A regional hospital authority wants self-driving floor scrubber-dryers for its corridors, wards and entrance halls. Night cleaning is short of staff, and floors must be dry enough to walk on directly after the machine has passed. The machines are bought by tender for many sites. They must therefore pass ordinary doors, climb the link ramps between buildings, and be kept running by caretakers with common hand tools.

The machine scrubs with water and detergent, picks the dirty water up again and finds its own way among patients, beds and trolleys. It charges and exchanges water at a dock, but can also be filled and emptied by hand. Staff must be able to stop it at once and push it away when it is dead. Floors are smooth, wet and at 5 to 35 °C.

This is a middle-priced machine: purchase price and upkeep count about equally. The maker assembles cleaning equipment, and has machining, sheet-metal, welding and coating shops. Its regular suppliers cover castings, forgings, plastics, rubber, profiles, laminates, springs and electronics.

| Need | Target or limit |
|---|---|
| Volume | 2,000 a year |
| Tanks | 24 L clean, 18 L recovered; 42 kg of water with both full |
| Scrubbed width | at least 450 mm |
| Scrubbing load on the floor | at least 20 kg, also when worn |
| Travel speed | at least 0.9 m/s |
| Supply | 24 V, 1,200 W peak |
| Work on one charge | 3 h |
| Ramp, tanks full | climb 8%, and hold on it without power |
| Clear door width | 800 mm |
| Length, height | at most 950 mm, 1,200 mm |
| Turning | right round in a 1,200 mm corridor |
| Empty mass | at most 170 kg |
| Push on the handle | 400 N |
| Safety | IEC 60335-2-72, IEC 63327 |

**Design reasoning**

**What the ramp and the door ask for**

I carry 150 kg as the empty mass, so the full machine is 192 kg. On an 8% ramp it pulls back with 192 × 9.81 × 0.08, or about 150 N. The door and the corridor settle the plan. Everything must fit through 800 mm, and the machine must turn about its own middle, so I want two driven wheels on one axle near the centre and casters at both ends.

**One disc or two**

A single disc that scrubs the required 450 mm is also 450 mm long. Two discs side by side, 254 mm between centres, scrub 521 mm over the tuft tips and take only 267 mm of length. The machine comes out at 859 mm with two; one disc would add 183 mm and break the 950 mm limit. The price is a seam between the discs. I let the outer tufts splay until their tips overlap by 8 mm on their centrelines. They touch and bend aside, so no dry stripe remains, but they'll wear there first.

Each brush has its own 24 V, 150 W gearmotor, 270 rpm and 4.8 N m. With 118 N on a brush, a friction of 0.35 and a mean tip radius of 104 mm, it needs 4.3 N m. The friction is my assumption, and the margin is small: if tests show more than 0.39, the motors must grow.

Both motors stand on one 4 mm deck plate, hung on four equal links so that it stays level. I could press the deck down with the actuator, but then every dip in the floor changes the load. Instead the actuator's upper pin stands midway in a 30 mm slot, and the deck floats 15 mm each way. Its weight, about 16 kg, and two 40 N springs give 24 kg on the floor. After 15 mm of wear each spring still gives 24 N, which leaves about 21 kg. The slot is then used up, so the brushes must be changed before that. To lift the deck 35 mm the actuator works against 157 N of weight and two springs at 78 N, or 313 N; it is rated 500 N.

**Driving without a cross axle**

Two gearmotors of this power are about 200 mm long each. End to end they need 400 mm, and there are 382 mm between the wheel brackets. I put the motors in the wheels: frameless outer-rotor units, 10 N m rated and 20 peak, in A356 hubs with moulded TPU tyres. The ramp takes 150 × 0.085 / 2 = 6.4 N m a wheel. At 112 rpm a 170 mm wheel runs 1.0 m/s. A spring-applied 12 N m brake in each hub closes when power drops; the pair holds 282 N, a 15% slope. With three screws in each hub's face backed out, a dead machine can be pushed.

Casters at both ends would lift rigid drive wheels off the floor at the foot of a ramp. The caster wheels touch 276 mm ahead of the axle and 240 mm behind, so the gap there is 276 × 0.08 × 240 / 516 = 10.3 mm. Each wheel is sprung down by up to 12 mm. Its spring gives 380 N on the flat and about 240 N at full droop. If the full ramp pull acted at that droop, the tyres would need a friction of 150 / 480 = 0.31, which a wet floor may not give.

Each hub's axle sits in an aluminium block that moves up and down with two 12 mm shoulder screws, which slide in bushes in the frame. If the machine rides on the drive wheels alone, one carries 942 N at 52 mm from the guides: 24.5 N m a screw, or 144 MPa in the full shank. In the M10 thread's core it would be about 460 MPa, above what A2-70 stainless bears. So the shanks stand 20 mm deep in bored sockets.

**Picking the water up behind a turning machine**

A squeegee fixed to the frame would leave the track in a turn. Mine trails from a ball joint 73 mm behind the axle and swings 16° each way to welded stops. It is 690 mm wide. Fully swung, its inner tip still reaches 298 mm from the centreline, and the brush reaches 261 mm. A rope lifts it, so it stays free to swing. Two hand knobs hold it in slots that open to the rear, so it breaks away when it snags. The body is an A380 die casting, which gives the curved lips, port and bosses in one piece.

**Frame, tanks and skin**

The chassis is S235 plate of mostly 3 to 5 mm, laser-cut, folded, tabbed and welded. At 2,000 a year that needs no large casting tool. Guide seats and link pivots are reamed after welding, since heat moves them. The bulkhead carries most of the electronics on its front, and the tanks stand behind it.

Tanks side by side would move the weight sideways as water passes from one to the other. I stack them between the side frames, the recovery tank on the clean one. Both are rotationally moulded HDPE, 5 mm thick, with upright ribs. The battery, 17 kg, lies low over the axle and slides out to the left.

The covers are ABS, mostly 3.5 mm thick, injection-moulded. Formed sheet would have cheaper tools, but the screw wells, bosses and sensor pockets would all be added by hand. The handle is 28 × 2 mm steel tube, screwed through its sockets to the frame and not to the covers.

**Leads, hoses and stopping**

The wheel's lead leaves through its hollow axle, rides up and down in a window of the bracket and ends in a plug at the bulkhead. Leads to the deck and the lid hang in loops. Small water lines are 8 mm tube in push-in ports. The battery feeds a 60 A fuse and a contactor. The stop button and the bumper's air switch both open the contactor's coil circuit, and the brakes close.

The bumper's air strip is 54 mm deep at the nose and stands 48 mm ahead of the front drop sensor's plate. A strip 9 mm deep would stand only 3 mm ahead, and a foot could meet steel. Even the deep one can't catch the machine at full speed. Scanner, cameras and sonars must therefore slow it before it touches anything: to 0.1 m/s, and on a ramp to 0.04 m/s.

I allow 0.1 s until the brakes close, and a friction of 0.3 under the 760 N on the drive wheels, or 228 N. With the largest battery the full machine weighs 163 + 42 = 205 kg, and an 8% ramp pulls it with 161 N. On the level it then stops in 0.1 × 0.1 + 0.1² × 205 / (2 × 228) = 0.014 m. Down a ramp it rolls 8 mm in that 0.1 s and reaches 0.12 m/s. Braking takes another 0.12² × 205 / (2 × (228 − 161)) = 0.022 m. With 3 mm to trip the switch that makes 33 mm, and the hollow strip should give 36 mm, two thirds of its depth. Time, grip and give are to be tested. At its sides the strip stays 9 mm deep, so the controller lets the machine turn only where the scanner sees its sides clear. The scanner's view ends near the strip's rear ends, and the tail has no strip either. How to guard people beside the tail in a turn is still to be worked out.

**Building and opening it**

Weld, ream and coat the chassis. Fit the bench-built hub drives, casters, skirt and wipers, then the deck. Electronics, pumps, tail plate, tanks and battery follow, then squeegee, bumper and covers; the magnetic brushes go on last. For daily work the rear door opens on two hand screws to the filler, dump tap and filters. With the door, rear skirt and tail plate off, pumps and suction unit come out backwards.

**Against the brief**

- Volume: the processes suit 2,000 a year; welding and assembly hours are to be worked out. Price: not costed.
- Tanks: clean met by hand, 24 L to the overflow; the dock stops at the upper float, at about 23 L, so both must sit higher. Recovered missed in use: the tank holds 18 L gross, but its float stops work at 14 L. It must be taller, so that 18 L fit below the float: 4 L over 328 × 267 mm inside take 46 mm of the 150 mm of height that is free, and the hood rises too. The body narrows upward, and at that height the frame's rear corners would touch its wall. Frame, shells and hood have to be worked out together, once the battery's height is known.
- Scrubbed width: met, 521 mm.
- Scrubbing load: met by estimate when new, 24 kg. Worn, 21 kg leaves only about 5% in hand; to be weighed.
- Speed: met, 1.0 m/s.
- Supply: 24 V; 1,200 W is 50 A, under the 60 A fuse. The drivers for wheels, brushes and suction may take 30 + 20 + 15 = 65 A together, so their limits must be set lower. Peak draw to be tested.
- Running time: missed at full suction, by estimate. The brushes take 2 × 4.3 N m × 28.3 rad/s = 243 W and the suction motor 280 W, so 25.6 V × 60 Ah / 523 W = 2.9 h, before losses, travel and electronics. Reduced suction is to be tested. For full suction the battery must grow past 523 W × 3 h / 25.6 V = 61 Ah by what those extras draw, which has to be worked out. Its bay is nearly full, so the 138 mm high case must grow upward and lift the tanks; the 104 mm that the taller recovery tank leaves free allow 60 Ah × 242 / 138 = 105 Ah at most, with about 13 kg more.
- Ramp: motor and brake torque met, also with the larger battery: 6.8 of 10 N m a wheel, and 282 N against 161 N. Grip on a wet ramp to be tested; if the tyres slip at its foot, the wheel springs must press harder.
- Door: met, 702 mm with the squeegee fully swung.
- Length and height: met as drawn, 895 mm swung and 1,050 mm over the stop button. The taller tank and battery must keep within the 150 mm of height left. The model that follows has neither, and must not be released without them.
- Turning: met, a circle of about 940 mm.
- Mass: 150 kg as budgeted, and up to 163 kg with the larger battery. That leaves 7 kg for the taller tank, frame and covers; to be worked out and weighed.
- Handle: met by estimate. The tube lies level, so the push stays in its plane, and the crossbar sees at most 400 N × 466 mm / 4 / 992 mm³ = 47 MPa, where S235 bears 235. The cast sockets are to be tested. So is tipping: the empty machine, with its weight over the axle, resists with 1,472 N × 0.276 m = 406 N m. Against a blocked wheel, a crossbar at 1.01 m would give 400 N × 1.01 m = 404 N m, which is no margin. Mine sits at 0.85 m and gives 340 N m. The centre of mass may then lie 45 mm ahead of the axle, or the machine may weigh as little as 126 kg with its weight over the axle. The price is that staff stoop more.
- Safety standards: to be tested.
- Stopping at once: reckoned as for the bumper, the button stops it from full speed in 0.55 m on the level but 1.9 m down the ramp, so the controller must hold it slower there.
- Dry floor, finding its way, docking, and work at 5 and 35 °C: to be tested. The dock's drain leaves about 3 L in the recovery tank; how to take that too is to be worked out.
- Hand tools: met for screws and nuts, which take hexagon keys and spanners. The wheel bearings are pressed in, so hub drives must be swapped whole.

The bulkhead's side wings help carry the nose, and a sharp inner corner could crack where they start. It has a 12 mm radius, and still needs a look on the first machine. The small front caster could see about 900 N if the drive wheels carried nothing, so I take one rated for 1,000 N. With the larger battery it is 935 N, and over the rating if the weight lies more than 17 mm ahead of the axle. Where it lies must be worked out, and a stronger caster taken if need be.

design.py (build123d, millimetres) builds the pieces and their assembly, and ends with product, the parts list, where each made piece names the folder of its shop programs. Its other words: bodies: what moves as one, the first standing still; joins: how the copies of a body hold; joints: a tree, each at 0 in the pose drawn; stops: copies that meet at the end of a range; loops: pins that close a linkage; couples: gears, screws, belts and cables; rolls: how it runs on the floor; springs: their two ends; cables: drawn only; order: each copy with the way it comes from, and how far; show: about six seconds of the product at work; along: threaded on before the wire is fixed; carries: the load of its use; yearly: how many are made in a year; spec: the ratings, loads, sizes and flows of such a product; drives: what moves each axis; tools: tool points with their payload. Part 1 of 5:

FILE: design.py
"""Autonomous twin-disc scrubber-dryer. The nose points to -y; the origin lies on the floor under the middle of the drive axle."""
import math
from functools import cache

from build123d import *

SIDES = (1, -1)  # the robot's left, then its right
ADD, CUT, KEEP = Mode.ADD, Mode.SUBTRACT, Mode.INTERSECT
X, Y, Z, BACK_X, FRONT, DOWN = (1, 0, 0), (0, 1, 0), (0, 0, 1), (-1, 0, 0), (0, -1, 0), (0, 0, -1)
CLEAR = {3: 3.4, 4: 4.5, 5: 5.5, 6: 6.6, 8: 9}  # clearance holes; tapped holes are drawn at the thread's size
PILOT_D = 2.8  # for 3.5 mm tapping screws
COVER_HOLE_D = 6.6  # the covers' M5 screws have play for the drift of the weldment

# ---- Frame
FLOOR_Z, FLOOR_T, FLOOR_HALF, FLOOR_Y = 110, 5, 250, (-96, 318)
FLOOR_CORNER, PAD_T = 95, 8
FLOOR_TOP = FLOOR_Z + FLOOR_T
PANEL_T, FRAME_T, PLATE_T = 5, 4, 3  # gauges
FRAME_X = 177  # inner face of the side frames
FRAME_OUT = FRAME_X + FRAME_T
TAB, TAB_PLAY, TONGUE_X = 30, 0.2, 130  # tabs and slots locate the plates for welding
FRONT_TABS, BACK_TABS, CHEEK_TABS = (222, 470, 760), (400, 850), (185, 360)  # their heights
BULKHEAD_Y, BULKHEAD_TOP = FLOOR_Y[0], 830  # its front face
BACK_Y, TAIL_PLATE_Y = 196, 296  # rear faces of the back plate and the tail plate
TRAY_Z, TRAY_Y, SHELF_Z, TOP_Z = 135, (104, 290), 348, 908  # upper faces
SHELF_SCREWS, TOP_SCREWS = [(-40, SHELF_Z + 18), (135, SHELF_Z + 18)], [(-40, TOP_Z - 18), (40, TOP_Z - 18)]  # y, z
GUARD_X = 247  # outer face of the splash walls
CROSS_Y, CROSS_W, CROSS_Z, CROSS_X = 220, 60, 88, (-259, 250)
SOLE_Z, DECKHEAD_Z = 56, 156  # undersides of the sole, under which a brush slides out, and of the front plate
NOSE_RIB_X, WHEEL_GUSSET_Y = 184, 39
NOSE_HALF, NOSE_PLATE_Z, NOSE_HOLES, NOSE_SPARE_HOLES = 45, 106, [(34, -315), (34, -281)], [(8, -329), (34, -332)]
SOLE_NOTCH, SOLE_HOLES_AT, BUFFER_AT = (241, -282), (0, 9.5, -9.5, 29, -29, 85, -85), (-289, SOLE_Z + 16)
TAIL_FEET, TAIL_ARCH = [(80, 310), (120, 310)], (68, 259)
MAST_Y, MAST_FEET, MAST_HEAD = -228, [(60, 178)], [(35, -135)]  # front face and screws of the sensor mast
LOOM_X, AFT_LOOM_X, LOW_LOOM_Z, WATER_Z, SUCTION_LEAD_Z = 160, 54, 178, 268, 310  # ways through the bulkhead
LEAD_HOLE_D, LOOM_HOLE_D, GROMMET_WALL, GROMMET_GRIP = 14, 28, 2, 0.4
NOSE_SOCKET, NOSE_LOOM_Z = 7.5, 98  # heading and height of the two conduits' ends

# ---- Curved lines: apex, the way they bend, then radius, last heading and following straight of each arc
SKIRT_LINE = (-340, 1, [(600, 13.5, 10), (159, 71, 10), (270, 90, 0)])
SOLE_LINE = (-380, 1, [(680, 13, 0), (181, 72, 0), (389, 87, 0)])
BUMPER_LINE = (-381, 1, [(681, 13, 0), (186, 62, 0), (318, 88, 0)])
FRONT_BLADE = (318, -1, [(634, 28, 5), (30, 35, 22), (20, 62, 31)])
REAR_BLADE = (359.5, -1, [(460, 36.5, 61), (24, 62, 31)])
BUMPER_END, SKIRT_END = -122, -100
STRIP_REACH = 45  # the air strip is drawn forward by so much, to give the slowed machine room to stop
SKIRT_Z, SKIRT_SCREW_Z, SKIRT_SCREWS_AT = (4, SOLE_Z + 28), SOLE_Z + 16, (10, -10, 31, -31, 56, -56, 82, -82)
BUMPER_SCREWS_AT = (11, -11, 48, -48, 84, -84)
BUMPER_HOLE_D = 5.5  # its M4 screws have play for the moulding's shrinkage
DROP_SENSORS, DROP_EARS = [(0, -378, 0), (295, -214, 75), (-295, -214, -75)], [(20, -3), (-20, -3)]
RUBBER_T, STRAP_T, GUARD_T, GASKET_T = 3, 1.5, 2, 4
WIPER, WIPER_H, WIPER_SCREW_Z = [(251, -98), (212, -31), (128, 26)], 48, 36

# ---- Drive wheels; s runs outward along the axle from the block's face
WHEEL_D, WHEEL_S, HUB_D = 170, (3, 49), 154
AXLE_Z, AXLE_D = WHEEL_D / 2, 17
BRACKET_X, BRACKET_W, BRACKET_Z, BRACKET_T = 191, 88, 50, 5
BLOCK_L, BLOCK_W, BLOCK_Z, BLOCK_SEAM = 52, 76, (64, FLOOR_Z - 1), (1, 0.3)
BLOCK_X = FLOOR_HALF - BLOCK_L / 2
DROOP = 12  # each wheel is sprung down by so much; the foot of an 8% ramp takes 10.3
GUIDE_Y, GUIDE_D, GUIDE_L, GUIDE_THREAD, GUIDE_BUSH_D = 27, 12, 90, (10, 16), 14  # ISO 7379 screws in flanged bushes
GUIDE_SUNK, GUIDE_LEAD_IN = 20, 0.5  # their shoulders stand in bored H7 sockets of the block, which take the wheel's overhang
GUIDE_FOOT = BLOCK_Z[1] - GUIDE_SUNK
BRIDGE_TOP = GUIDE_FOOT + GUIDE_L - DROOP - 1
WHEEL_SPRING, SPRING_POCKET = (3.5, 28, 9, 91), (29, 6)  # wire, outside, coils, free length: 380 N, and 240 N at full droop
WHEEL_SPRING_Z = (BLOCK_Z[1] - SPRING_POCKET[1], BRIDGE_TOP - PANEL_T)
SET_SCREWS, AXLE_FLAT = (-14, -38), 7
WHEEL_LEAD_D, PLUG_THREAD, PLUG_L, PLUG_SCREWS = 8, 17, 50, [(12, 12), (-12, 12)]
BRAKE_D, BRAKE_S, DISC_S = 93.5, (22.5, 41), (36.1, 38.5)
BRAKE_SCREW_R, BRAKE_SCREW_S, RELEASE_R = 42, 32, 27
TYRE_LOCKS, TYRE_LOCK = (22, 37), (6, 2)  # two grooves in the rim
ROTOR_D, STATOR_D, HUB_SCREW_R = 138, 124, 73
INNER_BEARING_S, OUTER_BEARING_S, STATOR_SEAT = 8, 37, 16  # 6003 and 6002
INNER_SEAT_D, OUTER_SEAT_D = 34.98, 31.98  # N7 for bearings with C3 play, since the outer rings turn and the aluminium warms
STATOR_KEY, STATOR_KEY_S, STATOR_END = 4, (20, 32), 33  # DIN 6885 key, and the face that a DIN 6799 clip holds

# ---- Casters: wheel diameter, width, trail, height, place of the swivel
FRONT_CASTER = (50, 20, 16, 76, (0, -292))
REAR_CASTER = (55, 35, 19, CROSS_Z - PAD_T, (0, 221))
TRAIL_CASTER = (42, 17, 12, 54, (173, 391))
TRAIL_STEM = 20  # screwed in by up to 4 mm, it lowers the blades until their edges lie back 12 mm
PAD = (88, 58)  # the swing stops at its ends make it 96 wide
REAR_CASTER_HOLES = [(x, y) for x in (32, -32) for y in (19.5, -19.5)]

# ---- Brush deck
BRUSH_X, BRUSH_Y, BRUSH_R = 127, -166, 120
TUFT_RINGS, TUFTS, TUFT_D, TUFT_H = [(77, 80), (86, 90), (96, 100), (106, 117), (115, 131)], 50, 5, 32  # root and tip radius; the outer tips of the two brushes comb through each other
HUB_Z, DRIVER_Z, LOBE_R, FLANK_R, DRIVER_HOLE_R = 50, 38, 45, 40.5, 35
LOBES = (90, 210, 330)
MAGNET, MAGNET_R, KEEPER_SCREW_R = (10, 3), 54, 67
SHAFT_D, SHAFT_Z, KEY_W = 14, (44, 64), 5  # DIN 6885 key
DECK_Z, DECK_R = 68, 112
DECK_LIFT, DECK_DROP = 35, 15  # the actuator's end switches
DECK_FLOAT = 2 * DECK_DROP  # the slot of its upper pin: at the lower switch the pin stands midway, and the deck floats
DECK_SPRING, DECK_SPRING_AT = (2.2, 28, 11, 121), (100, -240)  # 40 N each; with the deck's weight 24 kg on the floor
GEARBOX_HOLES, NOZZLE_AT = [(22, 22), (-22, 22), (-22, -22), (22, -22)], (0, 53)
GLAND_Z, CROSSING = 250, (-112, 246)  # the motors' leads; y, z of the hose through the cheeks
CHEEK_X, LINK_T, PIN_D, PIVOT_D, BUSH_D = 31, 5, 10, 10.2, 12
LINK_FRAME, LINK_DECK, LINK_PITCH = (-112, 147), (-200, 129.5), 70  # y, z of the lower pivots
RAM_Y, RAM_Z = -155, (95, 375)  # the deck actuator's eyes

# ---- Squeegee
BALL = (0, 73, 37)
POST, POST_Z, GUARD_H = (70, 47), BALL[2] + 20, 26  # DIN 71802, size 16: the shoulder is 20 over the ball
YOKE_T = 5
YOKE_Z, YOKE_Y, YOKE_HALF, YOKE_ARM, YOKE_STEP = 26.5, (120, 156), 124, 29, 175
TOW_SCREWS, ROPE_Y = (126, 143), 150
ROOF_Z, LIP_Z, BLADE_H, BLADE_SCREW_Z = (54, 58), 24, 48, 35
FRONT_STRAP_AT, REAR_STRAP_AT = (5, -5, 12, -12, 20.5, -20.5), (4.5, -4.5, 16, -16, 27.5, -27.5)
KNOB_AT, ARM_SCREWS, PLUG_AT = (110, 329), [(143, 326), (169, 316.5)], (195, 304)
THROAT_Y, PORT_Y, PORT_D = 339, 358, 28  # the port is set back, so that its hose clears the floor plate swung and lifted
ROLLER_AT, ROLLER_D, ROLLER_H, SHOULDER = (300, 260), 80, 15.4, 16
NOTCH, SWING, SQUEEGEE_LIFT = (3.2, 22), 16, 6

EXHAUST_Y, EXHAUST_Z, EXHAUST_X, EXHAUST_D = 139, (92.5, 154.5), (-103, -243), 32
SADDLE_X = (-247, -161)
STRAINER_AT, STRAINER_EARS, PIPE_END = (-210, 70), [(99, 170), (99, 188)], (-285, 106)
WATER_KG, WATER_HEIGHT = 42, 610  # both tanks full
TANK_HALF, TANK_Y, TANK_WALL, TANK_R = 169, (-89, 188), 5, 16
TANK_GAP, TANK_PAD, TANK_PADS = 8, 50, [(108, -35), (108, 146)]  # foam under the top plate takes up the mouldings' scatter
CLEAN_Z, RECOVERY_Z = (SHELF_Z, 674), (674, TOP_Z - FRAME_T - TANK_GAP)  # 24 L to the overflow; 18 L in all, of which the float switch allows 14
SUMP, SUMP_DEPTH, SUMP_GAP = (80, 100), 40, 4  # the recovery tank's rear left corner hangs in a recess of the clean tank
NECK_Y, NECK_D, NECK_H, MOUTH_D = 55, 180, 25, 136
CLEAN_PORTS = {"outlet": (-125, 376, 16), "return": (125, 376, 16), "filler": (-108, 626, 56), "overflow": (16, 640, 24), "level": (-20, 400, 16), "full": (-20, 618, 16)}  # x, z, bore
RECOVERY_PORTS = {"inlet": (0, 858, 36), "vacuum": (-90, 858, 36), "drain": (97, 712, 16), "dump": (125, 672, 36), "level": (84, 840, 16)}
ELBOWS = {16: (20, 8), 24: (24, 15), 36: (32, 26), 56: (40, 46)}  # by the tank's bore: reach and clear bore
OVERFLOW_AT = (CLEAN_PORTS["overflow"][0], TANK_Y[1] + ELBOWS[24][0])  # it drains through the cross member, ahead of the squeegee
SUCTION_AT, PUMPS_AT, DRAIN_VALVE_AT = (-84, 212), [(98, 140), (98, 209)], (98, 266)
FILTERS_AT, FILTER, TAP_AT, TAP = [(62, 450), (62, 650)], (58, 150), (170, 262), (44, 70)  # x, z on the back plate; diameter and length
TUBE_D, PUSH_IN = 8, 12  # every small water port is a push-in socket for this tube
BATTERY, BATTERY_Y, BATTERY_Z = (326, 164, 138), 16, 200  # it slides out to the left, over the wheel
BATTERY_EARS, BATTERY_PLUG, FUSE_AT = [(-15, 351), (50, 351)], (20, 240), (25, 388)  # y, z
DOCK_Z, DOCK = 274, (110, 28)

# ---- Electronics on the bulkhead: x, z, width, height, depth
UNITS = {
    "Contactor": (72, 372, 50, 56, 50), "Converter": (-110, 372, 74, 74, 32),
    "Wheel driver": (-98, 492, 140, 97, 32), "Brush controller": (98, 492, 130, 90, 35), "Computer": (-88, 636, 150, 130, 50),
    "Router": (85, 768, 100, 66, 26), "Suction driver": (-85, 768, 100, 62, 30), "Solution valve": (-64, 256, 32, 44, 36),
    "Air switch": (-52, 372, 32, 32, 22), "Power block": (2, 492, 52, 90, 30),
}
FUSE = (30, 70, 30)
BOARD_AT, BOARD, BOARD_T, STANDOFF_H = (88, 636), (150, 110), 1.6, 12
BOARD_HOLES = [(x, y) for x in (70, -70) for y in (50, -50)]
PLUG_ROWS = {-46: ["supply", "bus", "air switch", "contactor", "solution valve", "solution pump", "recycling pump", "drain valve"],
             46: ["right sonar", "front right sonar", "front left sonar", "stop", "nose", "left sonar", "clean float", "recovery float"]}
BOARD_PLUGS = {name: (16 * k - 56, y) for y, row in PLUG_ROWS.items() for k, name in enumerate(row)}

# ---- Body shell: height, half width, nose, tail
HULL = [(160, 268, -310, 322), (620, 243, -284, 297), (1080, 197, -186, 246)]
SEAM_Y = 45  # the widest line, where front and rear shell meet
FULLNESS, RIM_FULLNESS = (0.7, 0.81), (0.73, 0.79)  # of the plan, ahead of the seam and behind it; 0.55 is an ellipse
WALL, SEAT_T, SEAM_GAP, DRAFT = 3.5, 3, 1.0, 1.5  # SEAT_T: the floor of a screw's well
HEM_Z = 198  # lower edge of the shells, over the scanner slot
RIM_Y, RIM_Z, RIM_SLOPE, RIM_TAIL = -243, 852, 0.32, 255  # upper edge of the shells
SASH_Y, SASH_SLOPE = -186, 1.45  # the slanted seam behind the front shell
SASH_BEVEL = (34, 0.06, -5)  # the blend along it: width at the hem, slope, and the y where it runs out, short of an undercut
DOOR_EDGE = [(118, HEM_Z), (226, 460), (226, 795)]  # between side cover and rear door
PANEL_TOP, PANEL_HALF, PANEL_DEPTH = 583, (146, 99), 8
BAND_DEPTH = 5
LEVEL_CAMERA_Z, OBLIQUE_CAMERA, HOOD_CAMERA_Z = 722, (-256, 549), 912
FRONT_SONAR, SIDE_SONAR, SONAR = (63, 407), (-62, 262), (58, 28)
SCANNER_Y, COLOUR_CAMERA_D = -297, 16
SCANNER_LEAD = (-82, -211)  # its way up through the front plate
SHELL_BOSSES = [(160, 370), (138, 560), (68, 775)]  # x, z
PANEL_BOSSES = [(128, 262), (86, 490)]  # x, z
SIDE_SCREWS = [(-140, FRONT_TABS[0]), (-80, 318), (-10, 420), (70, 540), (160, 668), (116, 238), (168, 400)]  # y, z
DOOR_SCREWS = [(115, 222), (138, 440), (140, 760)]  # x, z
DOOR_PINS, DOOR_KNOBS, DOOR_KNOB_L = DOOR_SCREWS[::2], DOOR_SCREWS[1:2], 100  # it hangs on four pins, and two hand screws shut it
REAR_SCREWS = [(135, 825), (135, 888)]  # x, z
TAIL_SCREWS = [(116, 138), (130, 170)]  # x, z
FENDER_X, FENDER_SCREWS = 309.5, [(-68, 158), (66, 170)]  # y, z
TAIL, TAIL_Y = [(110, 305, 368), (192, 316, 380)], 92  # rear skirt: height, half width, tail
LID_Y, LID_Z, LID_TILT = -200, 955, 10.5  # front of the top face, and its slope
LID_HALF, LID_LENGTH, LID_TOP = 181, 440, 12
HINGE_V, HINGE_X, BASIN = 118, 95, 26  # v runs up the top face
LID_LOOM, BASIN_DRAIN, DRAIN_D = (40, 134), (130, 116), 8  # x, v of the lid's cable holes, and of the holes that drain the basin behind the bulkhead
HINGE_Z, LEAF_T = 8, 2.5
LID_SWING = 183  # open, the lid lies with the screen's frame on the hood
HINGE_FOOT, HINGE_LEAF = [(20, -1), (-20, -1)], [(12, 16), (-12, 16)]
SCREEN, SCREEN_V, STOP_V = (232, 150), 226, 372
BEZEL, SCREEN_SUNK = 6, 3.5
BUTTONS, LAMPS = [(-146, 184), (-149, 228), (-146, 272)], [(149, 218), (149, 244)]
HOOD_SCREWS = [(138, -35), (132, 110)]
HANDLE_D, HANDLE_X, HANDLE_ROOT, HANDLE_TILT = 28, 233, (121, 850), 0  # level, since a push on a higher crossbar could tip the machine
HANDLE_REACH, HANDLE_BEND, HANDLE_WALL = 258, 195, 2
HANDLE_START, SOCKET_SCREWS, FOOT_HOLE_D, GRUB_V = 10, (-14, 26), 20, 40  # a set screw takes up the tube's play
SLEEVE, SLEEVE_HOLE_D = (12, 32), 12.2  # the upper screw clamps a steel sleeve that pins the tube


# ================================================================ shared features
def sin(a):
    return math.sin(math.radians(a))


def cos(a):
    return math.cos(math.radians(a))


def tan(a):
    return math.tan(math.radians(a))


def facing(origin, normal):
    """A sketch plane whose x is the first horizontal direction across the normal."""
    return Plane(origin, x_dir=(0, 1, 0) if abs(normal[0]) > 0.99 else (1, 0, 0), z_dir=normal)


def slab(x0, x1, y0, y1, z0, z1):
    return Solid.make_box(abs(x1 - x0), abs(y1 - y0), abs(z1 - z0), Plane((min(x0, x1), min(y0, y1), min(z0, z1))))


def peg(d, origin, way, length, draft=0):
    """A cylinder, or with draft a cone that widens along its way."""
    plane = Plane(origin, z_dir=way)
    return Solid.make_cone(d / 2, d / 2 + length * tan(draft), length, plane) if draft else Solid.make_cylinder(d / 2, length, plane)


def shape(points, r=0):
    """A flat polygon; r rounds its corners (one radius, or one a corner)."""
    with BuildSketch(mode=Mode.PRIVATE) as sk:
        Polygon(*(points if sum(a[0] * b[1] - a[1] * b[0] for a, b in zip(points, points[1:] + points[:1])) > 0 else points[::-1]), align=None)
        for point, radius in zip(points, r if isinstance(r, list) else [r] * len(points)):
            if radius:
                fillet(sk.vertices().sort_by_distance((*point, 0))[0], radius)
    return sk.face()


def oblong(w, h, r=0, at=(0, 0)):
    return shape([(at[0] + i * w / 2, at[1] + j * h / 2) for i, j in ((-1, -1), (1, -1), (1, 1), (-1, 1))], r)


def mirrored(half):
    """The right half of an outline, followed by its left half."""
    return half + [(-x, y) for x, y in half[::-1] if x]


def grown(points, by):
    """A polygon with each side moved outward."""
    turn = 1 if sum(a[0] * b[1] - a[1] * b[0] for a, b in zip(points, points[1:] + points[:1])) > 0 else -1
    out = []
    for a, b, c in zip(points[-1:] + points, points, points[1:] + points[:1]):
        m, n = ((Vector(q) - Vector(p)).normalized().cross(Vector(0, 0, turn)) for p, q in ((a, b), (b, c)))
        out.append(tuple(Vector(b) + (m + n) * (by / (1 + m.dot(n))))[:2])
    return out


def prism(plane, face, length):
    return Solid.extrude(plane * face, plane.z_dir * length)


def blend(*faces):
    """A ruled solid through placed faces."""
    return Solid.make_loft([f.outer_wire() for f in faces], ruled=True)


def funnel(plane, w, h, r, length, draft):
    """A rounded pocket that widens from its floor."""
    more = length * tan(draft)
    return blend(plane * oblong(w, h, r), plane.offset(length) * oblong(w + 2 * more, h + 2 * more, r + more))


def across(x):
    """The plane at x, with sketch coordinates y and z."""
    return Plane.YZ.offset(x)


def athwart(y):
    """The plane at y, with sketch coordinates x and z; it faces the nose."""
    return Plane.XZ.offset(-y)


def level(z):
    return Plane.XY.offset(z)


def pairs(points):
    return [(s * x, y) for x, y in points for s in SIDES]


def polar(r, angle):
    return r * cos(angle), r * sin(angle)


def bores(plane, points, d, depth=12):
    """Holes at points of a plane, from just above it down through a wall."""
    return [peg(d, plane.from_local_coords((u, v, 1)), -plane.z_dir, depth + 1) for u, v in points]


def strip(points, low, high, radius):
    """The section between two offsets to the left of a polyline whose corners have the radius."""
    sides, radii = [], []
    for by in (low, high):
        ways = [(Vector(b) - Vector(a)).normalized() for a, b in zip(points, points[1:])]
        turns = list(zip(ways[:1] + ways, ways + ways[-1:]))
        sides.append([tuple(Vector(p) + Vector(Z).cross(a + b) * (by / (1 + a.dot(b))))[:2] for p, (a, b) in zip(points, turns)])
        radii.append([0] + [r - math.copysign(1, a.cross(b).Z) * by for r, (a, b) in zip(radius if isinstance(radius, list) else [radius] * len(points), turns[1:-1])] + [0])
    return shape(sides[0] + sides[1][::-1], radii[0] + radii[1][::-1])


def folded(points, t):
    """The section of sheet bent along its middle line, with an inside radius of 1.25 t."""
    return strip(points, -t / 2, t / 2, 1.75 * t)


def lathe(profile, r=0):
    """A half section (radius, z), ready to revolve about z."""
    return Plane.XZ * shape(profile, r)


def tube(outside, bore, z0, z1):
    return lathe([(bore / 2, z0), (outside / 2, z0), (outside / 2, z1), (bore / 2, z1)])


def line_point(line, heading, out=0.0, on=0.0):
    """The point of a curved line at a heading, moved outward, and on along the tangent."""
    apex, way, arcs = line
    x, y, start, h = 0, 0, 0, abs(heading)
    for r, end, straight in arcs:
        stop = min(h, end)
        x, y = x + r * (sin(stop) - sin(start)), y + r * (cos(start) - cos(stop))
        if h <= end:
            break
        x, y, start = x + straight * cos(end), y + straight * sin(end), end
    return math.copysign(1, heading) * (x + out * sin(h) + on * cos(h)), apex + way * (y - out * cos(h) + on * sin(h))


def line_edges(line, out):
    ends = [end for _, end, _ in line[2]]
    edges = [Edge.make_three_point_arc(*(line_point(line, h, out) for h in (-ends[0], 0, ends[0])))]
    for s in SIDES:
        for k, (_, end, straight) in enumerate(line[2]):
            if k:
                edges.append(Edge.make_three_point_arc(line_point(line, s * ends[k - 1], out, line[2][k - 1][2]), line_point(line, s * (ends[k - 1] + end) / 2, out), line_point(line, s * end, out)))
            if straight:
                edges.append(Edge.make_line(line_point(line, s * end, out), line_point(line, s * end, out, straight)))
    return edges


def line_end(line, side, out):
    return line_point(line, side * line[2][-1][1], out, line[2][-1][2])


def band(line, inner, outer):
    """The face between two offsets of a curved line."""
    return Face(Wire([*line_edges(line, inner), *line_edges(line, outer), *(Edge.make_line(line_end(line, s, inner), line_end(line, s, outer)) for s in SIDES)]))


def inside(line, out=0.0, back=-60):
    """All that lies inside a curved line, back to a straight edge."""
    x, y = line_end(line, 1, out)
    return Face(Wire([*line_edges(line, out), *Wire.make_polygon([(x, y), (x, back), (-x, back), (-x, y)], close=False).edges()]))


def station(line, heading, out, z):
    """The plane that touches a curved line and faces outward."""
    return Plane((*line_point(line, heading, out), z), x_dir=Z, z_dir=(sin(heading), -line[1] * cos(heading), 0))


def raised(face, z0, z1):
    return Solid.extrude(Pos(0, 0, z0) * face, (0, 0, z1 - z0))


def push_in(mouth, way):
    """The socket of a push-in water port."""
    return peg(TUBE_D, mouth, way, PUSH_IN)


def side_bores(x, points, d, depth=12):
    return [peg(d, (s * (x + 1), y, z), (-s, 0, 0), depth + 1) for s in SIDES for y, z in points]


# ================================================================ the outer form
def hull_at(z, depth=0):
    """Half width, nose and tail of the shell at a height, at a depth under its skin."""
    t = (z - HULL[1][0]) / (HULL[2][0] - HULL[1][0])
    half, nose, tail = (b + t * (c - a) / 2 + t * t * (a - 2 * b + c) / 2 for a, b, c in zip(*(row[1:] for row in HULL)))
    return half - depth, nose + depth, tail - depth


def quarter(half, reach, fullness):
    """The four poles of a quarter oval, from its widest line to its end; it leans in by the draft."""
    lean = tan(DRAFT) * abs(reach)
    return [(half, 0), (half - lean * fullness, reach * fullness), ((half - lean) * fullness, reach), (0, reach)]


def oval(half, nose, tail, z, mid=SEAM_Y, fullness=FULLNESS, slope=0):
    """A plan outline at a height; with a slope it rises toward the tail."""
    front, rear = quarter(half, nose - mid, fullness[0]), quarter(half, tail - mid, fullness[1])
    runs = [(1, rear), (-1, rear[::-1]), (-1, front), (1, front[::-1])]
    return Wire([Edge.make_bezier(*((s * x, mid + y, z + y * slope) for x, y in poles)) for s, poles in runs])


@cache
def hull(depth=0.0):
    return Solid.make_loft([oval(*hull_at(z, depth), z) for z, *_ in HULL])


def on_skin(axis, value, z, way, depth):
    """The point of the plan at a height whose x (axis 0) or y (axis 1) is given."""
    half, nose, tail = hull_at(z, depth)
    poles = quarter(half, (nose if way < 0 else tail) - SEAM_Y, FULLNESS[way > 0])
    curve = [[sum(math.comb(3, i) * (k / 900) ** i * (1 - k / 900) ** (3 - i) * pole[c] for i, pole in enumerate(poles)) + c * SEAM_Y for c in (0, 1)] for k in range(901)]
    return [round(v, 1) for v in min(curve, key=lambda point: abs(point[axis] - value))]


def skin_x(y, z, depth=0):
    return on_skin(1, y, z, y - SEAM_Y, depth)[0]


def skin_y(x, z, way, depth=0):
    return on_skin(0, abs(x), z, way, depth)[1]


def rim_z(y):
    return RIM_Z + (y - RIM_Y) * RIM_SLOPE


def sash_z(y):
    return HEM_Z + (y - SASH_Y) * SASH_SLOPE


def cup(seat, way, depth, d=11.5):
    """The well of a cover screw, from its seat outward, as it lies at a depth under the skin."""
    depth = min(depth, SEAT_T)
    return peg(d + 2 * depth, Vector(seat) - Vector(way) * depth, way, 125, 1)


def sonar_pocket(plane, depth):
    w, h = (v + 2 + 2 * depth for v in SONAR)
    return funnel(plane.offset(-depth), w, h, h / 2 - 1, 40, 6)


FRONT_SONARS = [facing((s * FRONT_SONAR[0], skin_y(FRONT_SONAR[0] + SONAR[0] / 2, FRONT_SONAR[1], -1, PANEL_DEPTH + 3), FRONT_SONAR[1]), (0, -1, 0)) for s in SIDES]
SIDE_SONAR_PLANE = facing((skin_x(SIDE_SONAR[0] - SONAR[0] / 2, SIDE_SONAR[1], BAND_DEPTH + 3), *SIDE_SONAR), (1, 0, 0))
LEVEL_CAMERA = facing((0, skin_y(0, LEVEL_CAMERA_Z, -1, 11), LEVEL_CAMERA_Z), (0, -1, 0))
TOP_FACE = Plane((0, LID_Y, LID_Z), x_dir=(1, 0, 0), z_dir=(0, -sin(LID_TILT), cos(LID_TILT)))
HANDLE_PLANE = Plane((0, *HANDLE_ROOT), x_dir=(1, 0, 0), z_dir=(0, -sin(HANDLE_TILT), cos(HANDLE_TILT)))


def panel_outline(side, top):
    """The sensor panel as seen from the front, grown at its sides and top."""
    low, high = PANEL_HALF
    lean = (low - high) / (PANEL_TOP - HEM_Z)
    return shape(mirrored([(low + side + 60 * lean, HEM_Z - 60), (high + side, PANEL_TOP + top)]), [0, 16 + max(top, -8), 16 + max(top, -8), 0])


def hem(y):
    """The shells' lower edge falls half a degree toward the seam, for draft."""
    return y, HEM_Z + (abs(y - SEAM_Y) - 230) * tan(0.6)


def through(outline):
    """All that lies within an outline in side view."""
    return prism(across(-350), shape(outline), 700)


FRONT_EDGE = [hem(SASH_Y), (SEAM_Y - SEAM_GAP / 2, sash_z(SEAM_Y)), (SEAM_Y - SEAM_GAP / 2, rim_z(SEAM_Y))]
FRONT_ZONE = [hem(-340), *FRONT_EDGE, (-340, rim_z(-340))]
REAR_EDGE = [(DOOR_EDGE[2][0], sash_z(DOOR_EDGE[2][0])), (SEAM_Y + SEAM_GAP / 2, sash_z(SEAM_Y) + 1), (SEAM_Y + SEAM_GAP / 2, rim_z(SEAM_Y))]
REAR_ZONE = [(340, REAR_EDGE[0][1] + 2), *REAR_EDGE, (340, rim_z(340))]
DOOR_ZONE = [hem(340), hem(DOOR_EDGE[0][0]), DOOR_EDGE[1], (DOOR_EDGE[2][0], DOOR_EDGE[2][1] - 1), (340, DOOR_EDGE[2][1] - 3)]
SIDE_ZONE = [(SASH_Y, HEM_Z - 1), (DOOR_EDGE[0][0], HEM_Z - 1), DOOR_EDGE[1], REAR_EDGE[0]]


def sash_bevel(depth):
    """What the blend takes off the left side: past a line ahead of the seam, the skin leans inward."""
    width, slope, end = SASH_BEVEL
    start = SASH_Y - width
    run = (end - start) / (sash_z(end) - HEM_Z)
    leaning = hull(depth).transform_geometry(Matrix([[1, -slope, slope * run, slope * (start - run * HEM_Z)], [0, 1, 0, 0], [0, 0, 1, 0], [0, 0, 0, 1]]))
    line = [(start - 8 + run * (z - HEM_Z), z) for z in (HEM_Z - 20, sash_z(end) + 30)]
    return prism(across(150), shape([*line, (SEAM_Y - 5, line[1][1]), (SEAM_Y - 5, line[0][1])]), 200) - leaning


@cache
def front_form(depth):
    with BuildPart() as p:
        add(hull(depth))
        bevel = blend(athwart(-235) * panel_outline(depth - 4, depth + 4), athwart(-320) * panel_outline(depth + 62, depth + 30))
        add(bevel - hull(PANEL_DEPTH + depth), mode=CUT)
        add(funnel(LEVEL_CAMERA.offset(-depth), 96 + depth, 28 + depth, 12, 30, 40), mode=CUT)
        add([side := sash_bevel(depth), side.mirror(Plane.YZ)], mode=CUT)
    return p.solid()


def mast_bosses(points, depth):
    """Screw bosses from the sensor mast to the wall that lies at a depth."""
    return [peg(9, (x, MAST_Y, z), FRONT, 70, 0.6) & hull(depth + WALL / 2) for x, z in pairs(points)]


def mast_pilots(points, depth):
    return [peg(4, (x, MAST_Y, z), FRONT, MAST_Y - skin_y(abs(x) + 2, z, -1, depth + WALL), -0.5) for x, z in pairs(points)]


def make_front_shell():
    with BuildPart() as p:
        add(front_form(0) & through(FRONT_ZONE))
        add(front_form(WALL), mode=CUT)
        add(prism(athwart(-200), panel_outline(SEAM_GAP / 2, SEAM_GAP / 2), 140), mode=CUT)
        add(funnel(LEVEL_CAMERA.offset(-6), 82, 18, 8, 8, 3), mode=CUT)
        add(mast_bosses(SHELL_BOSSES, 0))
        add(mast_pilots(SHELL_BOSSES, 0), mode=CUT)
    return p.part


@cache
def panel_form(depth):
    y, z = OBLIQUE_CAMERA
    roof = depth * math.sqrt(2)
    scoop = shape([(y + 8 + 1.2 * depth, z - 8 + 0.2 * depth), (y - 50, z + 50 + roof), (y - 50, z - 112 - 2 * depth)])
    with BuildPart() as p:
        add(hull(PANEL_DEPTH + depth))
        add(prism(across(-80), scoop, 160) & funnel(facing((0, y + 20, z - 24), (0, -1, 0)), 104 + 2 * depth, 84 + 2 * depth, 18 + depth, 60, 4), mode=CUT)
        add([sonar_pocket(plane, depth) for plane in FRONT_SONARS], mode=CUT)
    return p.solid()


def panel_zone():
    return prism(athwart(-200), panel_outline(0, 0), 140) & through([(-350, HEM_Z + 2), (-190, HEM_Z - 1), (-190, 700), (-350, 700)])


def make_sensor_panel():
    y, z = OBLIQUE_CAMERA
    with BuildPart() as p:
        add(panel_form(0) & panel_zone())
        add(panel_form(WALL), mode=CUT)
        add(funnel(facing((0, y + 12, z + 6.5), (0, -1, 0)), 90, 19, 5, 30, 1), mode=CUT)
        add([funnel(plane.offset(-6), SONAR[0] - 10, SONAR[1] - 8, 9, 8, 3) for plane in FRONT_SONARS], mode=CUT)
        add(mast_bosses(PANEL_BOSSES, PANEL_DEPTH))
        add(mast_pilots(PANEL_BOSSES, PANEL_DEPTH), mode=CUT)
    return p.part


def side_zone(outline, by=0.0, draft=1.0):
    """What lies within an outline in side view; its sides lean by the draft about the middle of the cover's depth."""
    return blend(*(across(215 + dx) * shape(grown(outline, by + dx * tan(draft))) for dx in (-95, 65)))


@cache
def side_form(depth):
    band = [(SASH_Y - 12, HEM_Z - 48), (-62, HEM_Z - 48), (300, 650), (300, 878)]
    groove = Plane((0, 150, 612), x_dir=(0, cos(55), sin(55)), z_dir=(1, 0, 0))
    with BuildPart() as p:
        add(hull(depth))
        add(side_zone(band, depth, 10) - hull(BAND_DEPTH + depth), mode=CUT)
        add(funnel(groove.offset(170), 120 + 2 * depth, 14 + 2 * depth, 6 + depth, 90, 6) - hull(2 * BAND_DEPTH + depth), mode=CUT)
        add(sonar_pocket(SIDE_SONAR_PLANE, depth), mode=CUT)
        add([cup((FRAME_OUT + SEAT_T, y, z), (1, 0, 0), depth) for y, z in SIDE_SCREWS], mode=CUT)
    return p.solid()


def grille(plane, length):
    """Five slots that fill a 56 mm circle."""
    return [funnel(plane.shift_origin(plane.from_local_coords((0, 11 * k))), 2 * math.sqrt(28**2 - (11 * k) ** 2), 4.5, 2, length, 0.6) for k in range(-2, 3)]


@cache
def make_left_cover():
    with BuildPart() as p:
        add(side_form(0) & side_zone(SIDE_ZONE, -1.5, -1))
        add(side_form(WALL), mode=CUT)
        add(funnel(SIDE_SONAR_PLANE.offset(-6), SONAR[0] - 10, SONAR[1] - 8, 9, 8, 3), mode=CUT)
        add(grille(facing((170, 188, 490), (1, 0, 0)), 80), mode=CUT)
        add([peg(COVER_HOLE_D, (FRAME_OUT - 1, y, z), X, 8) for y, z in SIDE_SCREWS], mode=CUT)
    return p.part


def make_right_cover():
    with BuildPart() as p:
        add(mirror(make_left_cover(), Plane.YZ, mode=Mode.PRIVATE))
    return p.part


def seat_y(z):
    """Where a rear cover screw meets the frame."""
    return TAIL_PLATE_Y if z < SHELF_Z else BACK_Y


def rear_cups(points, depth):
    return [cup((x, seat_y(z) + SEAT_T, z), Y, depth) for x, z in pairs(points)]


def rear_holes(points):
    return [peg(COVER_HOLE_D, (x, seat_y(z) - 2, z), Y, 8) for x, z in pairs(points)]


def door_wells(depth):
    """The upper four reach past the door's edge to the back plate."""
    return rear_cups(DOOR_SCREWS[1:], depth)


@cache
def door_form(depth):
    with BuildPart() as p:
        add(hull(depth))
        add(rear_cups(DOOR_SCREWS, depth), mode=CUT)
    return p.solid()


def make_rear_door():
    with BuildPart() as p:
        add(door_form(0) & through(DOOR_ZONE))
        add(door_form(WALL), mode=CUT)
        add([(well - hollow) & slab(-350, 350, 0, DOOR_EDGE[2][0] + 4, 0, TOP_Z) for well, hollow in zip(door_wells(WALL), door_wells(0))])
        vents = [slot for s in SIDES for slot in grille(facing((s * 200, 200, 262), Y), 110)]
        dock = funnel(facing((0, 300, DOCK_Z), Y), DOCK[0] + 3, DOCK[1] + 3, 7, 30, 1)
        hose_arch = funnel(facing((0, 300, HEM_Z), Y), 150, 84, 25, 30, 1)
        add([*vents, dock, hose_arch, *rear_holes(DOOR_SCREWS)], mode=CUT)
    return p.part


@cache
def rear_form(depth):
    with BuildPart() as p:
        add(hull(depth))
        add(rear_cups(REAR_SCREWS, depth), mode=CUT)
    return p.solid()


SOCKET_POINTS = [(HANDLE_ROOT[0] + v * cos(HANDLE_TILT), HANDLE_ROOT[1] + v * sin(HANDLE_TILT)) for v in SOCKET_SCREWS]


def moulded_rear_shell():
    with BuildPart() as p:
        add(rear_form(0) & through(REAR_ZONE))
        add(rear_form(WALL), mode=CUT)
        add(rear_holes(REAR_SCREWS), mode=CUT)
    return p.part


def make_rear_shell():
    with BuildPart() as p:
        add(moulded_rear_shell())
        add(side_bores(HANDLE_X, SOCKET_POINTS, FOOT_HOLE_D, 50), mode=CUT)  # for the handle sockets' feet
    return p.part


def rim_ring(inset, rise):
    z = rim_z(SEAM_Y)
    return oval(hull_at(z, inset)[0], RIM_Y + inset, hull_at(rim_z(RIM_TAIL), inset)[2], z + rise, fullness=RIM_FULLNESS, slope=RIM_SLOPE)


def lid_ring(inset, rise):
    """The oval of the top face, in that face's coordinates."""
    return oval(LID_HALF - inset, inset, LID_LENGTH - inset, rise, 240, (0.69, 0.75))


SCOOP_Y, SCOOP_Z, SCOOP_R = -268, 928, 72  # the recess for the colour camera


UNDER_RIM = [(-400, 0), (400, 0), (400, rim_z(400) + SEAM_GAP), (-400, rim_z(-400) + SEAM_GAP)]


def hood_wells(depth):
    """They reach down to the top plate."""
    return [cup((x, y, TOP_Z + SEAT_T), Z, depth) for x, y in pairs(HOOD_SCREWS)]


@cache
def hood_form(depth):
    rings = [rim_ring(0.8 * depth, SEAM_GAP - depth), rim_ring(depth + 4, 11 - depth), rim_ring(depth + 12, 13 - depth)]
    rings += [TOP_FACE * lid_ring(depth - 7, -5 - depth / 2), TOP_FACE * lid_ring(depth / 2 - 2, -depth)]
    basin = Solid.make_loft([lid_ring(19 - depth, -BASIN - depth), lid_ring(7 - depth, 4)], ruled=True)
    r = SCOOP_R + depth
    scoop = Wire([Edge.make_three_point_arc((0, -r), polar(r, -45), polar(r, -3)), *Wire.make_polygon([polar(r, -3), (r + 3, 60), (0, 60), (0, -r)], close=False).edges()])
    with BuildPart() as p:
        add(Solid.make_loft(rings, ruled=True))
        add(TOP_FACE * (basin & through([(HINGE_V - 9 - depth, -40), (500, -40), (500, 9), (HINGE_V - 12 - depth, 9)])), mode=CUT)
        add([Pos(0, SCOOP_Y, SCOOP_Z) * Solid.revolve(Plane.XZ * Face(scoop), 360, Axis.Z), *hood_wells(depth)], mode=CUT)
    return p.solid()


def moulded_hood():
    with BuildPart() as p:
        add(hood_form(0))
        add(hood_form(WALL), mode=CUT)
        add([(well - hollow) & through(UNDER_RIM) for well, hollow in zip(hood_wells(WALL), hood_wells(0))])
        add([funnel(TOP_FACE.offset(-BASIN - 2 * WALL).shift_origin(TOP_FACE.from_local_coords((s * HINGE_X, HINGE_V + 1, -BASIN - 2 * WALL))), 52, 9, 3, WALL + 1, 14) for s in SIDES])  # hinge pads
        add([funnel(facing((0, 72, 930), Z), 205, 240, 50, 90, 1), *bores(level(TOP_Z + SEAT_T), pairs(HOOD_SCREWS), COVER_HOLE_D, 6)], mode=CUT)  # over the tank's cover
    return p.part


HINGE_FEET = [(s * HINGE_X + x, HINGE_V + v) for s in SIDES for x, v in HINGE_FOOT]
HINGE_LEAVES = [(s * HINGE_X + x, HINGE_V + v) for s in SIDES for x, v in HINGE_LEAF]


BASIN_FLOOR = TOP_FACE.offset(-BASIN)
BASIN_DRAINS = [BASIN_FLOOR.from_local_coords(at) for at in pairs([BASIN_DRAIN])]


def make_hood():
    with BuildPart() as p:
        add(moulded_hood())
        add([*bores(BASIN_FLOOR, HINGE_FEET, PILOT_D), *bores(BASIN_FLOOR, pairs([LID_LOOM]), LEAD_HOLE_D), *(peg(DRAIN_D, at + Vector(0, 0, 2), DOWN, 9) for at in BASIN_DRAINS)], mode=CUT)
        add(peg(COLOUR_CAMERA_D, (0, -215, HOOD_CAMERA_Z), Y, 40), mode=CUT)
    return p.part


@cache
def lid_form(depth):
    rings = [lid_ring(0.9 * depth, 0.5 - depth), lid_ring(depth + 1, 7 - depth / 2), lid_ring(depth + 7, LID_TOP - depth)]
    profile = [(HINGE_V + 6 + depth, -9), (500, -9), (500, 6 - depth), (337 - depth, 6 - depth), (328 - depth, 15), (HINGE_V + 8 + depth, 15)]
    frame = lambda z, out: level(z - depth) * oblong(SCREEN[0] + 2 * out, SCREEN[1] + 2 * out, 6 + out, (0, SCREEN_V))
    bezel = blend(frame(LID_TOP - SCREEN_SUNK, 1.5 + depth), frame(LID_TOP + SCREEN_SUNK, 2 * BEZEL - 1.5 + depth))
    return ((Solid.make_loft(rings, ruled=True) & through(profile)) - bezel).solid()


def make_lid():
    top = level(LID_TOP)
    with BuildPart() as p:
        add(lid_form(0))
        add(lid_form(3), mode=CUT)
        add(prism(level(0.5), oblong(70, 16, 5, (0, LID_LENGTH + 4)), 3))  # finger lip
        add([peg(7, (x, v, 0), Z, LID_TOP - 2, 1) for x, v in HINGE_LEAVES])
        add([peg(PILOT_D, (x, v, 0), Z, LID_TOP - 3) for x, v in HINGE_LEAVES], mode=CUT)
        add(prism(level(0), oblong(*SCREEN, 6, (0, SCREEN_V)), 20), mode=CUT)
        add([*bores(top, [(0, STOP_V)], 22.5), *bores(top, BUTTONS, 16.2), *(prism(level(0), oblong(16, 7, 3, at), 20) for at in LAMPS)], mode=CUT)
    return p.part


def make_handle():
    with BuildPart() as p:
        with BuildLine() as path:
            FilletPolyline((HANDLE_X, HANDLE_START), (HANDLE_X, HANDLE_REACH), (-HANDLE_X, HANDLE_REACH), (-HANDLE_X, HANDLE_START), radius=HANDLE_BEND)
        with BuildSketch(athwart(HANDLE_START)):
            with Locations((HANDLE_X, 0)):
                Circle(HANDLE_D / 2)
                Circle(HANDLE_D / 2 - HANDLE_WALL, mode=CUT)
        sweep(path=path.wire())
        add(side_bores(HANDLE_X + 15, [(SOCKET_SCREWS[1], 0)], SLEEVE_HOLE_D, 30), mode=CUT)
    return p.part


SOCKET_MOUTH, SOCKET_FOOT, SLEEVE_SEAT = 48, FRAME_OUT + PAD_T, HANDLE_X - 15.5
SOCKET_SEAT = SLEEVE_SEAT + SLEEVE[1]


def socket_core():
    return peg(21, (HANDLE_X, -3, 0), Y, 20, 2) + peg(HANDLE_D + 0.5, (HANDLE_X, HANDLE_START, 0), Y, 80, 0.6)


@cache
def cast_socket():
    """The teardrop at the handle's root, in the handle's coordinates; its inner side follows the shell."""
    outline = Wire([Edge.make_spline([(0, -44), (13, -32), (20, 0), (19, SOCKET_MOUTH)], [X, (-0.05, 1, 0)]), Edge.make_line((19, SOCKET_MOUTH), (9, SOCKET_MOUTH + 1)), *Wire.make_polygon([(9, SOCKET_MOUTH + 1), (0, SOCKET_MOUTH + 2), (0, -44)], close=False).edges()])
    with BuildPart() as p:
        add(Pos(HANDLE_X, 0) * Solid.revolve(Rot(0, 90, 0) * Face(outline), 360, Axis.Y))
        add(HANDLE_PLANE.location.inverse() * hull(-1.0), mode=CUT)
        add([peg(16.5, (SOCKET_FOOT, v, 0), X, HANDLE_X - SOCKET_FOOT - 6, 2) for v in SOCKET_SCREWS])
        add(socket_core(), mode=CUT)
    return p.part


def make_left_socket():
    with BuildPart() as p:
        add(cast_socket())
        add([peg(d, (x, v, 0), X, 80) for v, floor in zip(SOCKET_SCREWS, (SOCKET_SEAT, SLEEVE_SEAT)) for d, x in ((CLEAR[6], FRAME_X), (SLEEVE_HOLE_D, floor))], mode=CUT)
        add(peg(5, (HANDLE_X, GRUB_V, 0), Z, 25), mode=CUT)
    return p.part


def make_right_socket():
    with BuildPart() as p:
        add(mirror(make_left_socket(), Plane.YZ, mode=Mode.PRIVATE))
    return p.part


BUMPER_Z = (SOLE_Z + FRAME_T + 0.5, DECKHEAD_Z + FRAME_T + WALL)


@cache
def bumper_form(depth):
    low, top = BUMPER_Z
    rows = [(low - depth, 0, 0), (112, -3, 1), (top - 9 - depth / 3, -7, 16), (top - depth, -14, 19)]  # height, inset, set-back
    return blend(*(Pos(0, back, z) * inside(BUMPER_LINE, out - depth * (0.5 if z > DECKHEAD_Z else 1), depth - 60) for z, out, back in rows))


def bumper_zone():
    return through([(-400, 0), (BUMPER_END + 1, 0), (BUMPER_END - 3, 200), (-400, 200)])


BUMPER_SCREWS = [line_point(SKIRT_LINE, h, -13) for h in BUMPER_SCREWS_AT]


def moulded_bumper():
    with BuildPart() as p:
        add(bumper_form(0) & bumper_zone())
        add(bumper_form(WALL), mode=CUT)
        add(blend(*(Pos(0, 0, z) * inside(SKIRT_LINE, out) for z, out in ((150, -26.4), (170, -26)))), mode=CUT)
        add([funnel(facing((0, SCANNER_Y, 150), Z), 90, 68, 6, 20, 1), *bores(level(BUMPER_Z[1]), BUMPER_SCREWS, BUMPER_HOLE_D, 6)], mode=CUT)
    return p.part


AIR_TUBE, AIR_HOLE_D = (-30, SOLE_Z + 16), 6  # x, z


def make_bumper():
    with BuildPart() as p:
        add(moulded_bumper())
        add(bores(athwart(BUMPER_LINE[0]), [AIR_TUBE], AIR_HOLE_D), mode=CUT)
    return p.part


def make_bumper_strip():
    """Hollow rubber edge; a touch raises the air pressure in it."""
    z = BUMPER_Z[0]
    ring = lambda rows: blend(*(Pos(0, -STRIP_REACH, z + h) * inside(BUMPER_LINE, out, -60 + out) for h, out in rows))
    with BuildPart() as p:
        add(ring([(0, 6), (4, 9), (34, 9), (40, 4)]) & slab(-350, 350, -450, BUMPER_END, 0, 200))
        add(bumper_form(0), mode=CUT)
    return p.part


def tail_ring(z, depth):
    (z0, *low), (z1, *high) = TAIL
    half, tail = (a + (b - a) * (z - z0) / (z1 - z0) - depth for a, b in zip(low, high))
    return oval(half, 0, tail, z, 60, (0.55, 0.76))


@cache
def tail_form(depth):
    (z0, *_), (z1, *_) = TAIL
    with BuildPart() as p:
        add(Solid.make_loft([tail_ring(z0 - 5, depth), tail_ring(z1 + 5, depth)], ruled=True))
        add(through([(50, z0 + depth), (400, z0 + 4 + depth), (400, z1 - 6 - depth), (50, z1 + 2 - depth)]), mode=KEEP)
        add(rear_cups(TAIL_SCREWS, depth), mode=CUT)
    return p.solid()


def tail_openings():
    """What the ledge leaves free for the body, and the lower flange for the floor plate and both air hoses."""
    upper = raised(Face(oval(*hull_at(190, 8), 0)), 175, 200)
    lower = raised(Face(Pos(0, 0, -TAIL[0][0]) * tail_ring(TAIL[0][0], 9)), 100, 125)
    hose = [funnel(facing((0, 300, 190), Y), 180, 30, 8, 54, -2), funnel(facing((0, 340, TAIL[0][0]), Y), 200, 104, 30, 50, -2)]  # the suction hose swings in these
    return [upper, lower, raised(shape([(-299.5, 80), (-250, 80), (-250, 214), (-279, 210)]), 100, 125), *hose]

def make_rear_skirt():
    with BuildPart() as p:
        add(tail_form(0) & slab(-350, 350, TAIL_Y, 400, 0, 250))
        add(tail_form(WALL), mode=CUT)
        add([*tail_openings(), *rear_holes(TAIL_SCREWS)], mode=CUT)
    return p.part


@cache
def fender_form(depth):
    outline = [(-101, 30), (90.5, 30), (90.5, 193), (-45, 193), (-101, 172)]
    ring = lambda x, inset: across(x) * shape(grown(outline, -inset), [0, 0, 22 - inset, 60 - inset, 24 - inset])
    with BuildPart() as p:
        add(blend(ring(GUARD_X - 10 - depth, depth - 0.4), ring(FENDER_X - 10 - depth / 2, depth + 0.7), ring(FENDER_X - depth, depth / 2 + 7)))
        add([cup((GUARD_X + SEAT_T, y, z), X, depth) for y, z in FENDER_SCREWS], mode=CUT)
    return p.solid()


def fender_reliefs():
    return [slab(200, 288.5, -130, -90, 0, 163), slab(200, 301, 78, 130, 0, FLOOR_Z), slab(200, FLOOR_HALF + 1, 78, 130, 0, FLOOR_TOP + 1)]


def fender_zone():
    """The fender stops short of the bulkhead's wing, the tyre and the floor."""
    with BuildPart() as p:
        add(prism(athwart(120), shape([(GUARD_X - 0.5, 59), (330, 60.5), (330, 220), (GUARD_X - 0.5, 220)]), 240))
        add(fender_reliefs(), mode=CUT)
    return p.solid()


@cache
def make_left_fender():
    with BuildPart() as p:
        add(fender_form(0) & fender_zone())
        add(fender_form(WALL), mode=CUT)
        add([peg(116, (290, 0, AXLE_Z - 8), X, 30, 2), *bores(across(GUARD_X + SEAT_T), FENDER_SCREWS, COVER_HOLE_D, 6)], mode=CUT)
    return p.part


def make_right_fender():
    with BuildPart() as p:
        add(mirror(make_left_fender(), Plane.YZ, mode=Mode.PRIVATE))
    return p.part


# ================================================================ the welded chassis
GUIDES = [(BLOCK_X, s * GUIDE_Y) for s in SIDES]


def make_floor_plate():
    x, y = STRAINER_AT
    with BuildPart() as p:
        with BuildSketch(level(FLOOR_Z)):
            add(oblong(2 * FLOOR_HALF, FLOOR_Y[1] - FLOOR_Y[0], [3, 3, FLOOR_CORNER, FLOOR_CORNER], (0, sum(FLOOR_Y) / 2)))
            add([oblong(30, 34, 2.5, (s * 176, 0)) for s in SIDES], mode=CUT)  # for the wheels' leads
            add(shape([(x - 23, y - 22.5), (x + 23, y - 22.5), (x + 23, y + 23), (x - 23, y + 23)], [2.5, 2.5, 22.5, 22.5]), mode=CUT)
            with Locations((-182, 85), (218, 85)):
                SlotOverall(11, 7, mode=CUT)
            with Locations((229, 175)):
                SlotOverall(46, 5, rotation=90, mode=CUT)
            add([oblong(TAB + TAB_PLAY, 2 * FRAME_T + TAB_PLAY, 0, at) for at in pairs([(TONGUE_X, BULKHEAD_Y)])], mode=CUT)
            for points, d in ((pairs(GUIDES), GUIDE_BUSH_D), (pairs([(BLOCK_X, 0)]), WHEEL_SPRING[1] + 3), ([(0, ROPE_Y)], 18), ([OVERFLOW_AT], LOOM_HOLE_D), (pairs(TAIL_FEET), 5)):
                with Locations(*points):
                    Circle(d / 2, mode=CUT)
        extrude(amount=FLOOR_T)
    return p.part


def channel(half, web, tip, t):
    """A U section: its outside is 2 x half wide, the web's outer face lies at web and the legs end at tip."""
    middle = web + math.copysign(t / 2, tip - web)
    return folded([(t / 2 - half, tip), (t / 2 - half, middle), (half - t / 2, middle), (half - t / 2, tip)], t)


def make_cross_member():
    with BuildPart() as p:
        extrude(across(CROSS_X[0]) * Pos(CROSS_Y, 0) * channel(CROSS_W / 2, CROSS_Z, FLOOR_Z, PLATE_T), CROSS_X[1] - CROSS_X[0], X)
    return p.part


def make_caster_pad():
    with BuildPart() as p:
        with BuildSketch():
            Rectangle(*PAD)
            with Locations(*REAR_CASTER_HOLES):
                Circle(6 / 2, mode=CUT)
        extrude(amount=PAD_T)
    return p.part


def make_swing_stop():
    """One at each end of the caster's pad; the yoke's arms meet them."""
    with BuildPart() as p:
        extrude(Plane.YZ * oblong(PAD[1], CROSS_Z - ROOF_Z[0] - 2, [1, 1, 0, 0], (0, (CROSS_Z + ROOF_Z[0] + 2) / 2)), FRAME_T, X)
    return p.part


def make_wheel_gusset():
    """. Two over each wheel bracket carry the spring bridge."""
    with BuildPart() as p:
        extrude(athwart(0) * shape([(x, z) for x, way in ((FRAME_OUT, -1), (GUARD_X - PANEL_T, 1)) for z in (FLOOR_TOP, WHEEL_SPRING_Z[1])[::way]]), PANEL_T, Y)
    return p.part


def make_spring_bridge():
    """. It takes the wheel's spring and the upper guide bushes."""
    span = GUARD_X - PANEL_T - FRAME_OUT
    with BuildPart() as p:
        with BuildSketch(level(WHEEL_SPRING_Z[1])):
            add([oblong(span, 2 * (WHEEL_GUSSET_Y + PANEL_T), 0, (FRAME_OUT + span / 2, 0)), oblong(2 * FRAME_T, TAB, 0, (FRAME_OUT, 0))])
            with Locations(*GUIDES):
                Circle(GUIDE_BUSH_D / 2, mode=CUT)
            with Locations((BLOCK_X, 0)):
                Circle(6 / 2, mode=CUT)
        extrude(amount=PANEL_T)
    return p.part


def make_wheel_bracket():
    with BuildPart() as p:
        extrude(level(BRACKET_Z) * Rot(0, 0, -90) * channel(BRACKET_W / 2, BRACKET_X, FLOOR_HALF, BRACKET_T), FLOOR_Z - BRACKET_Z, Z)
        with BuildSketch(across(BRACKET_X)):  # the wheel's plug passes, and its lead rides up and down
            with Locations((0, AXLE_Z - DROOP / 2)):
                SlotOverall(24 + DROOP, 24, rotation=90)
        extrude(amount=BRACKET_T, mode=CUT)
    return p.part


def make_ball_post():
    with BuildPart() as p:
        extrude(athwart(POST[1] / 2) * channel(POST[0] / 2, POST_Z, FLOOR_Z, FRAME_T), POST[1], FRONT)
        add(bores(level(POST_Z + FRAME_T), [(0, 0)], 10.5), mode=CUT)
    return p.part


def make_ball_guard():
    """One of two angles that shield the ball; the socket's shank swings clear of them."""
    with BuildPart() as p:
        extrude(level(-GUARD_H / 2) * folded([(27, 7), (13.5, 7), (13.5, 17)], GUARD_T), GUARD_H, Z)
    return p.part


def make_saddle():
    r, z = EXHAUST_D / 2 + 1 + STRAP_T / 2, EXHAUST_Z[0]
    with BuildPart() as p:
        section = strip([(-r - 9, FLOOR_Z - STRAP_T / 2), (-r, FLOOR_Z - STRAP_T / 2), (-r, z - r), (r, z - r), (r, FLOOR_Z - STRAP_T / 2), (r + 9, FLOOR_Z - STRAP_T / 2)], -STRAP_T / 2, STRAP_T / 2, [2.75, r - 1, r - 1, 2.75])
        extrude(across(SADDLE_X[0]) * section, SADDLE_X[1] - SADDLE_X[0], X)
    return p.part


def make_pipe_bracket():
    x, y = PIPE_END
    with BuildPart() as p:
        with BuildSketch(level(FLOOR_TOP)):
            add(shape([(x - 11, y - 11), (-234, y - 11), (-234, y + 14), (x - 10.5, y + 14)], 3))
            with Locations(PIPE_END):
                Circle(12.5 / 2, mode=CUT)
        extrude(amount=FRAME_T)
    return p.part


def unit_screws(name):
    x, z, _, h, _ = UNITS[name]
    return [(x, z + s * (h / 2 + 6)) for s in SIDES]


LOOM_HOLES, WHEEL_SOCKETS = [(AFT_LOOM_X, LOW_LOOM_Z), (-LOOM_X, WATER_Z), (-LOOM_X, SUCTION_LEAD_Z)], pairs([(LOOM_X, LOW_LOOM_Z)])
WHEEL_SOCKET_SCREWS = [(x + u, z + v) for x, z in WHEEL_SOCKETS for u, v in PLUG_SCREWS]
FUSE_SCREWS = [(FUSE_AT[0] + s * (FUSE[1] / 2 + 6), FUSE_AT[1]) for s in SIDES]
BATTERY_WAY = BATTERY[1] + 4


def tab_slots(x, t, heights):
    """Slots on both sides for the tabs of an upright plate whose inner face lies at x."""
    return [oblong(t + TAB_PLAY, TAB + TAB_PLAY, 0, at) for at in pairs([(x + t / 2, z) for z in heights])]
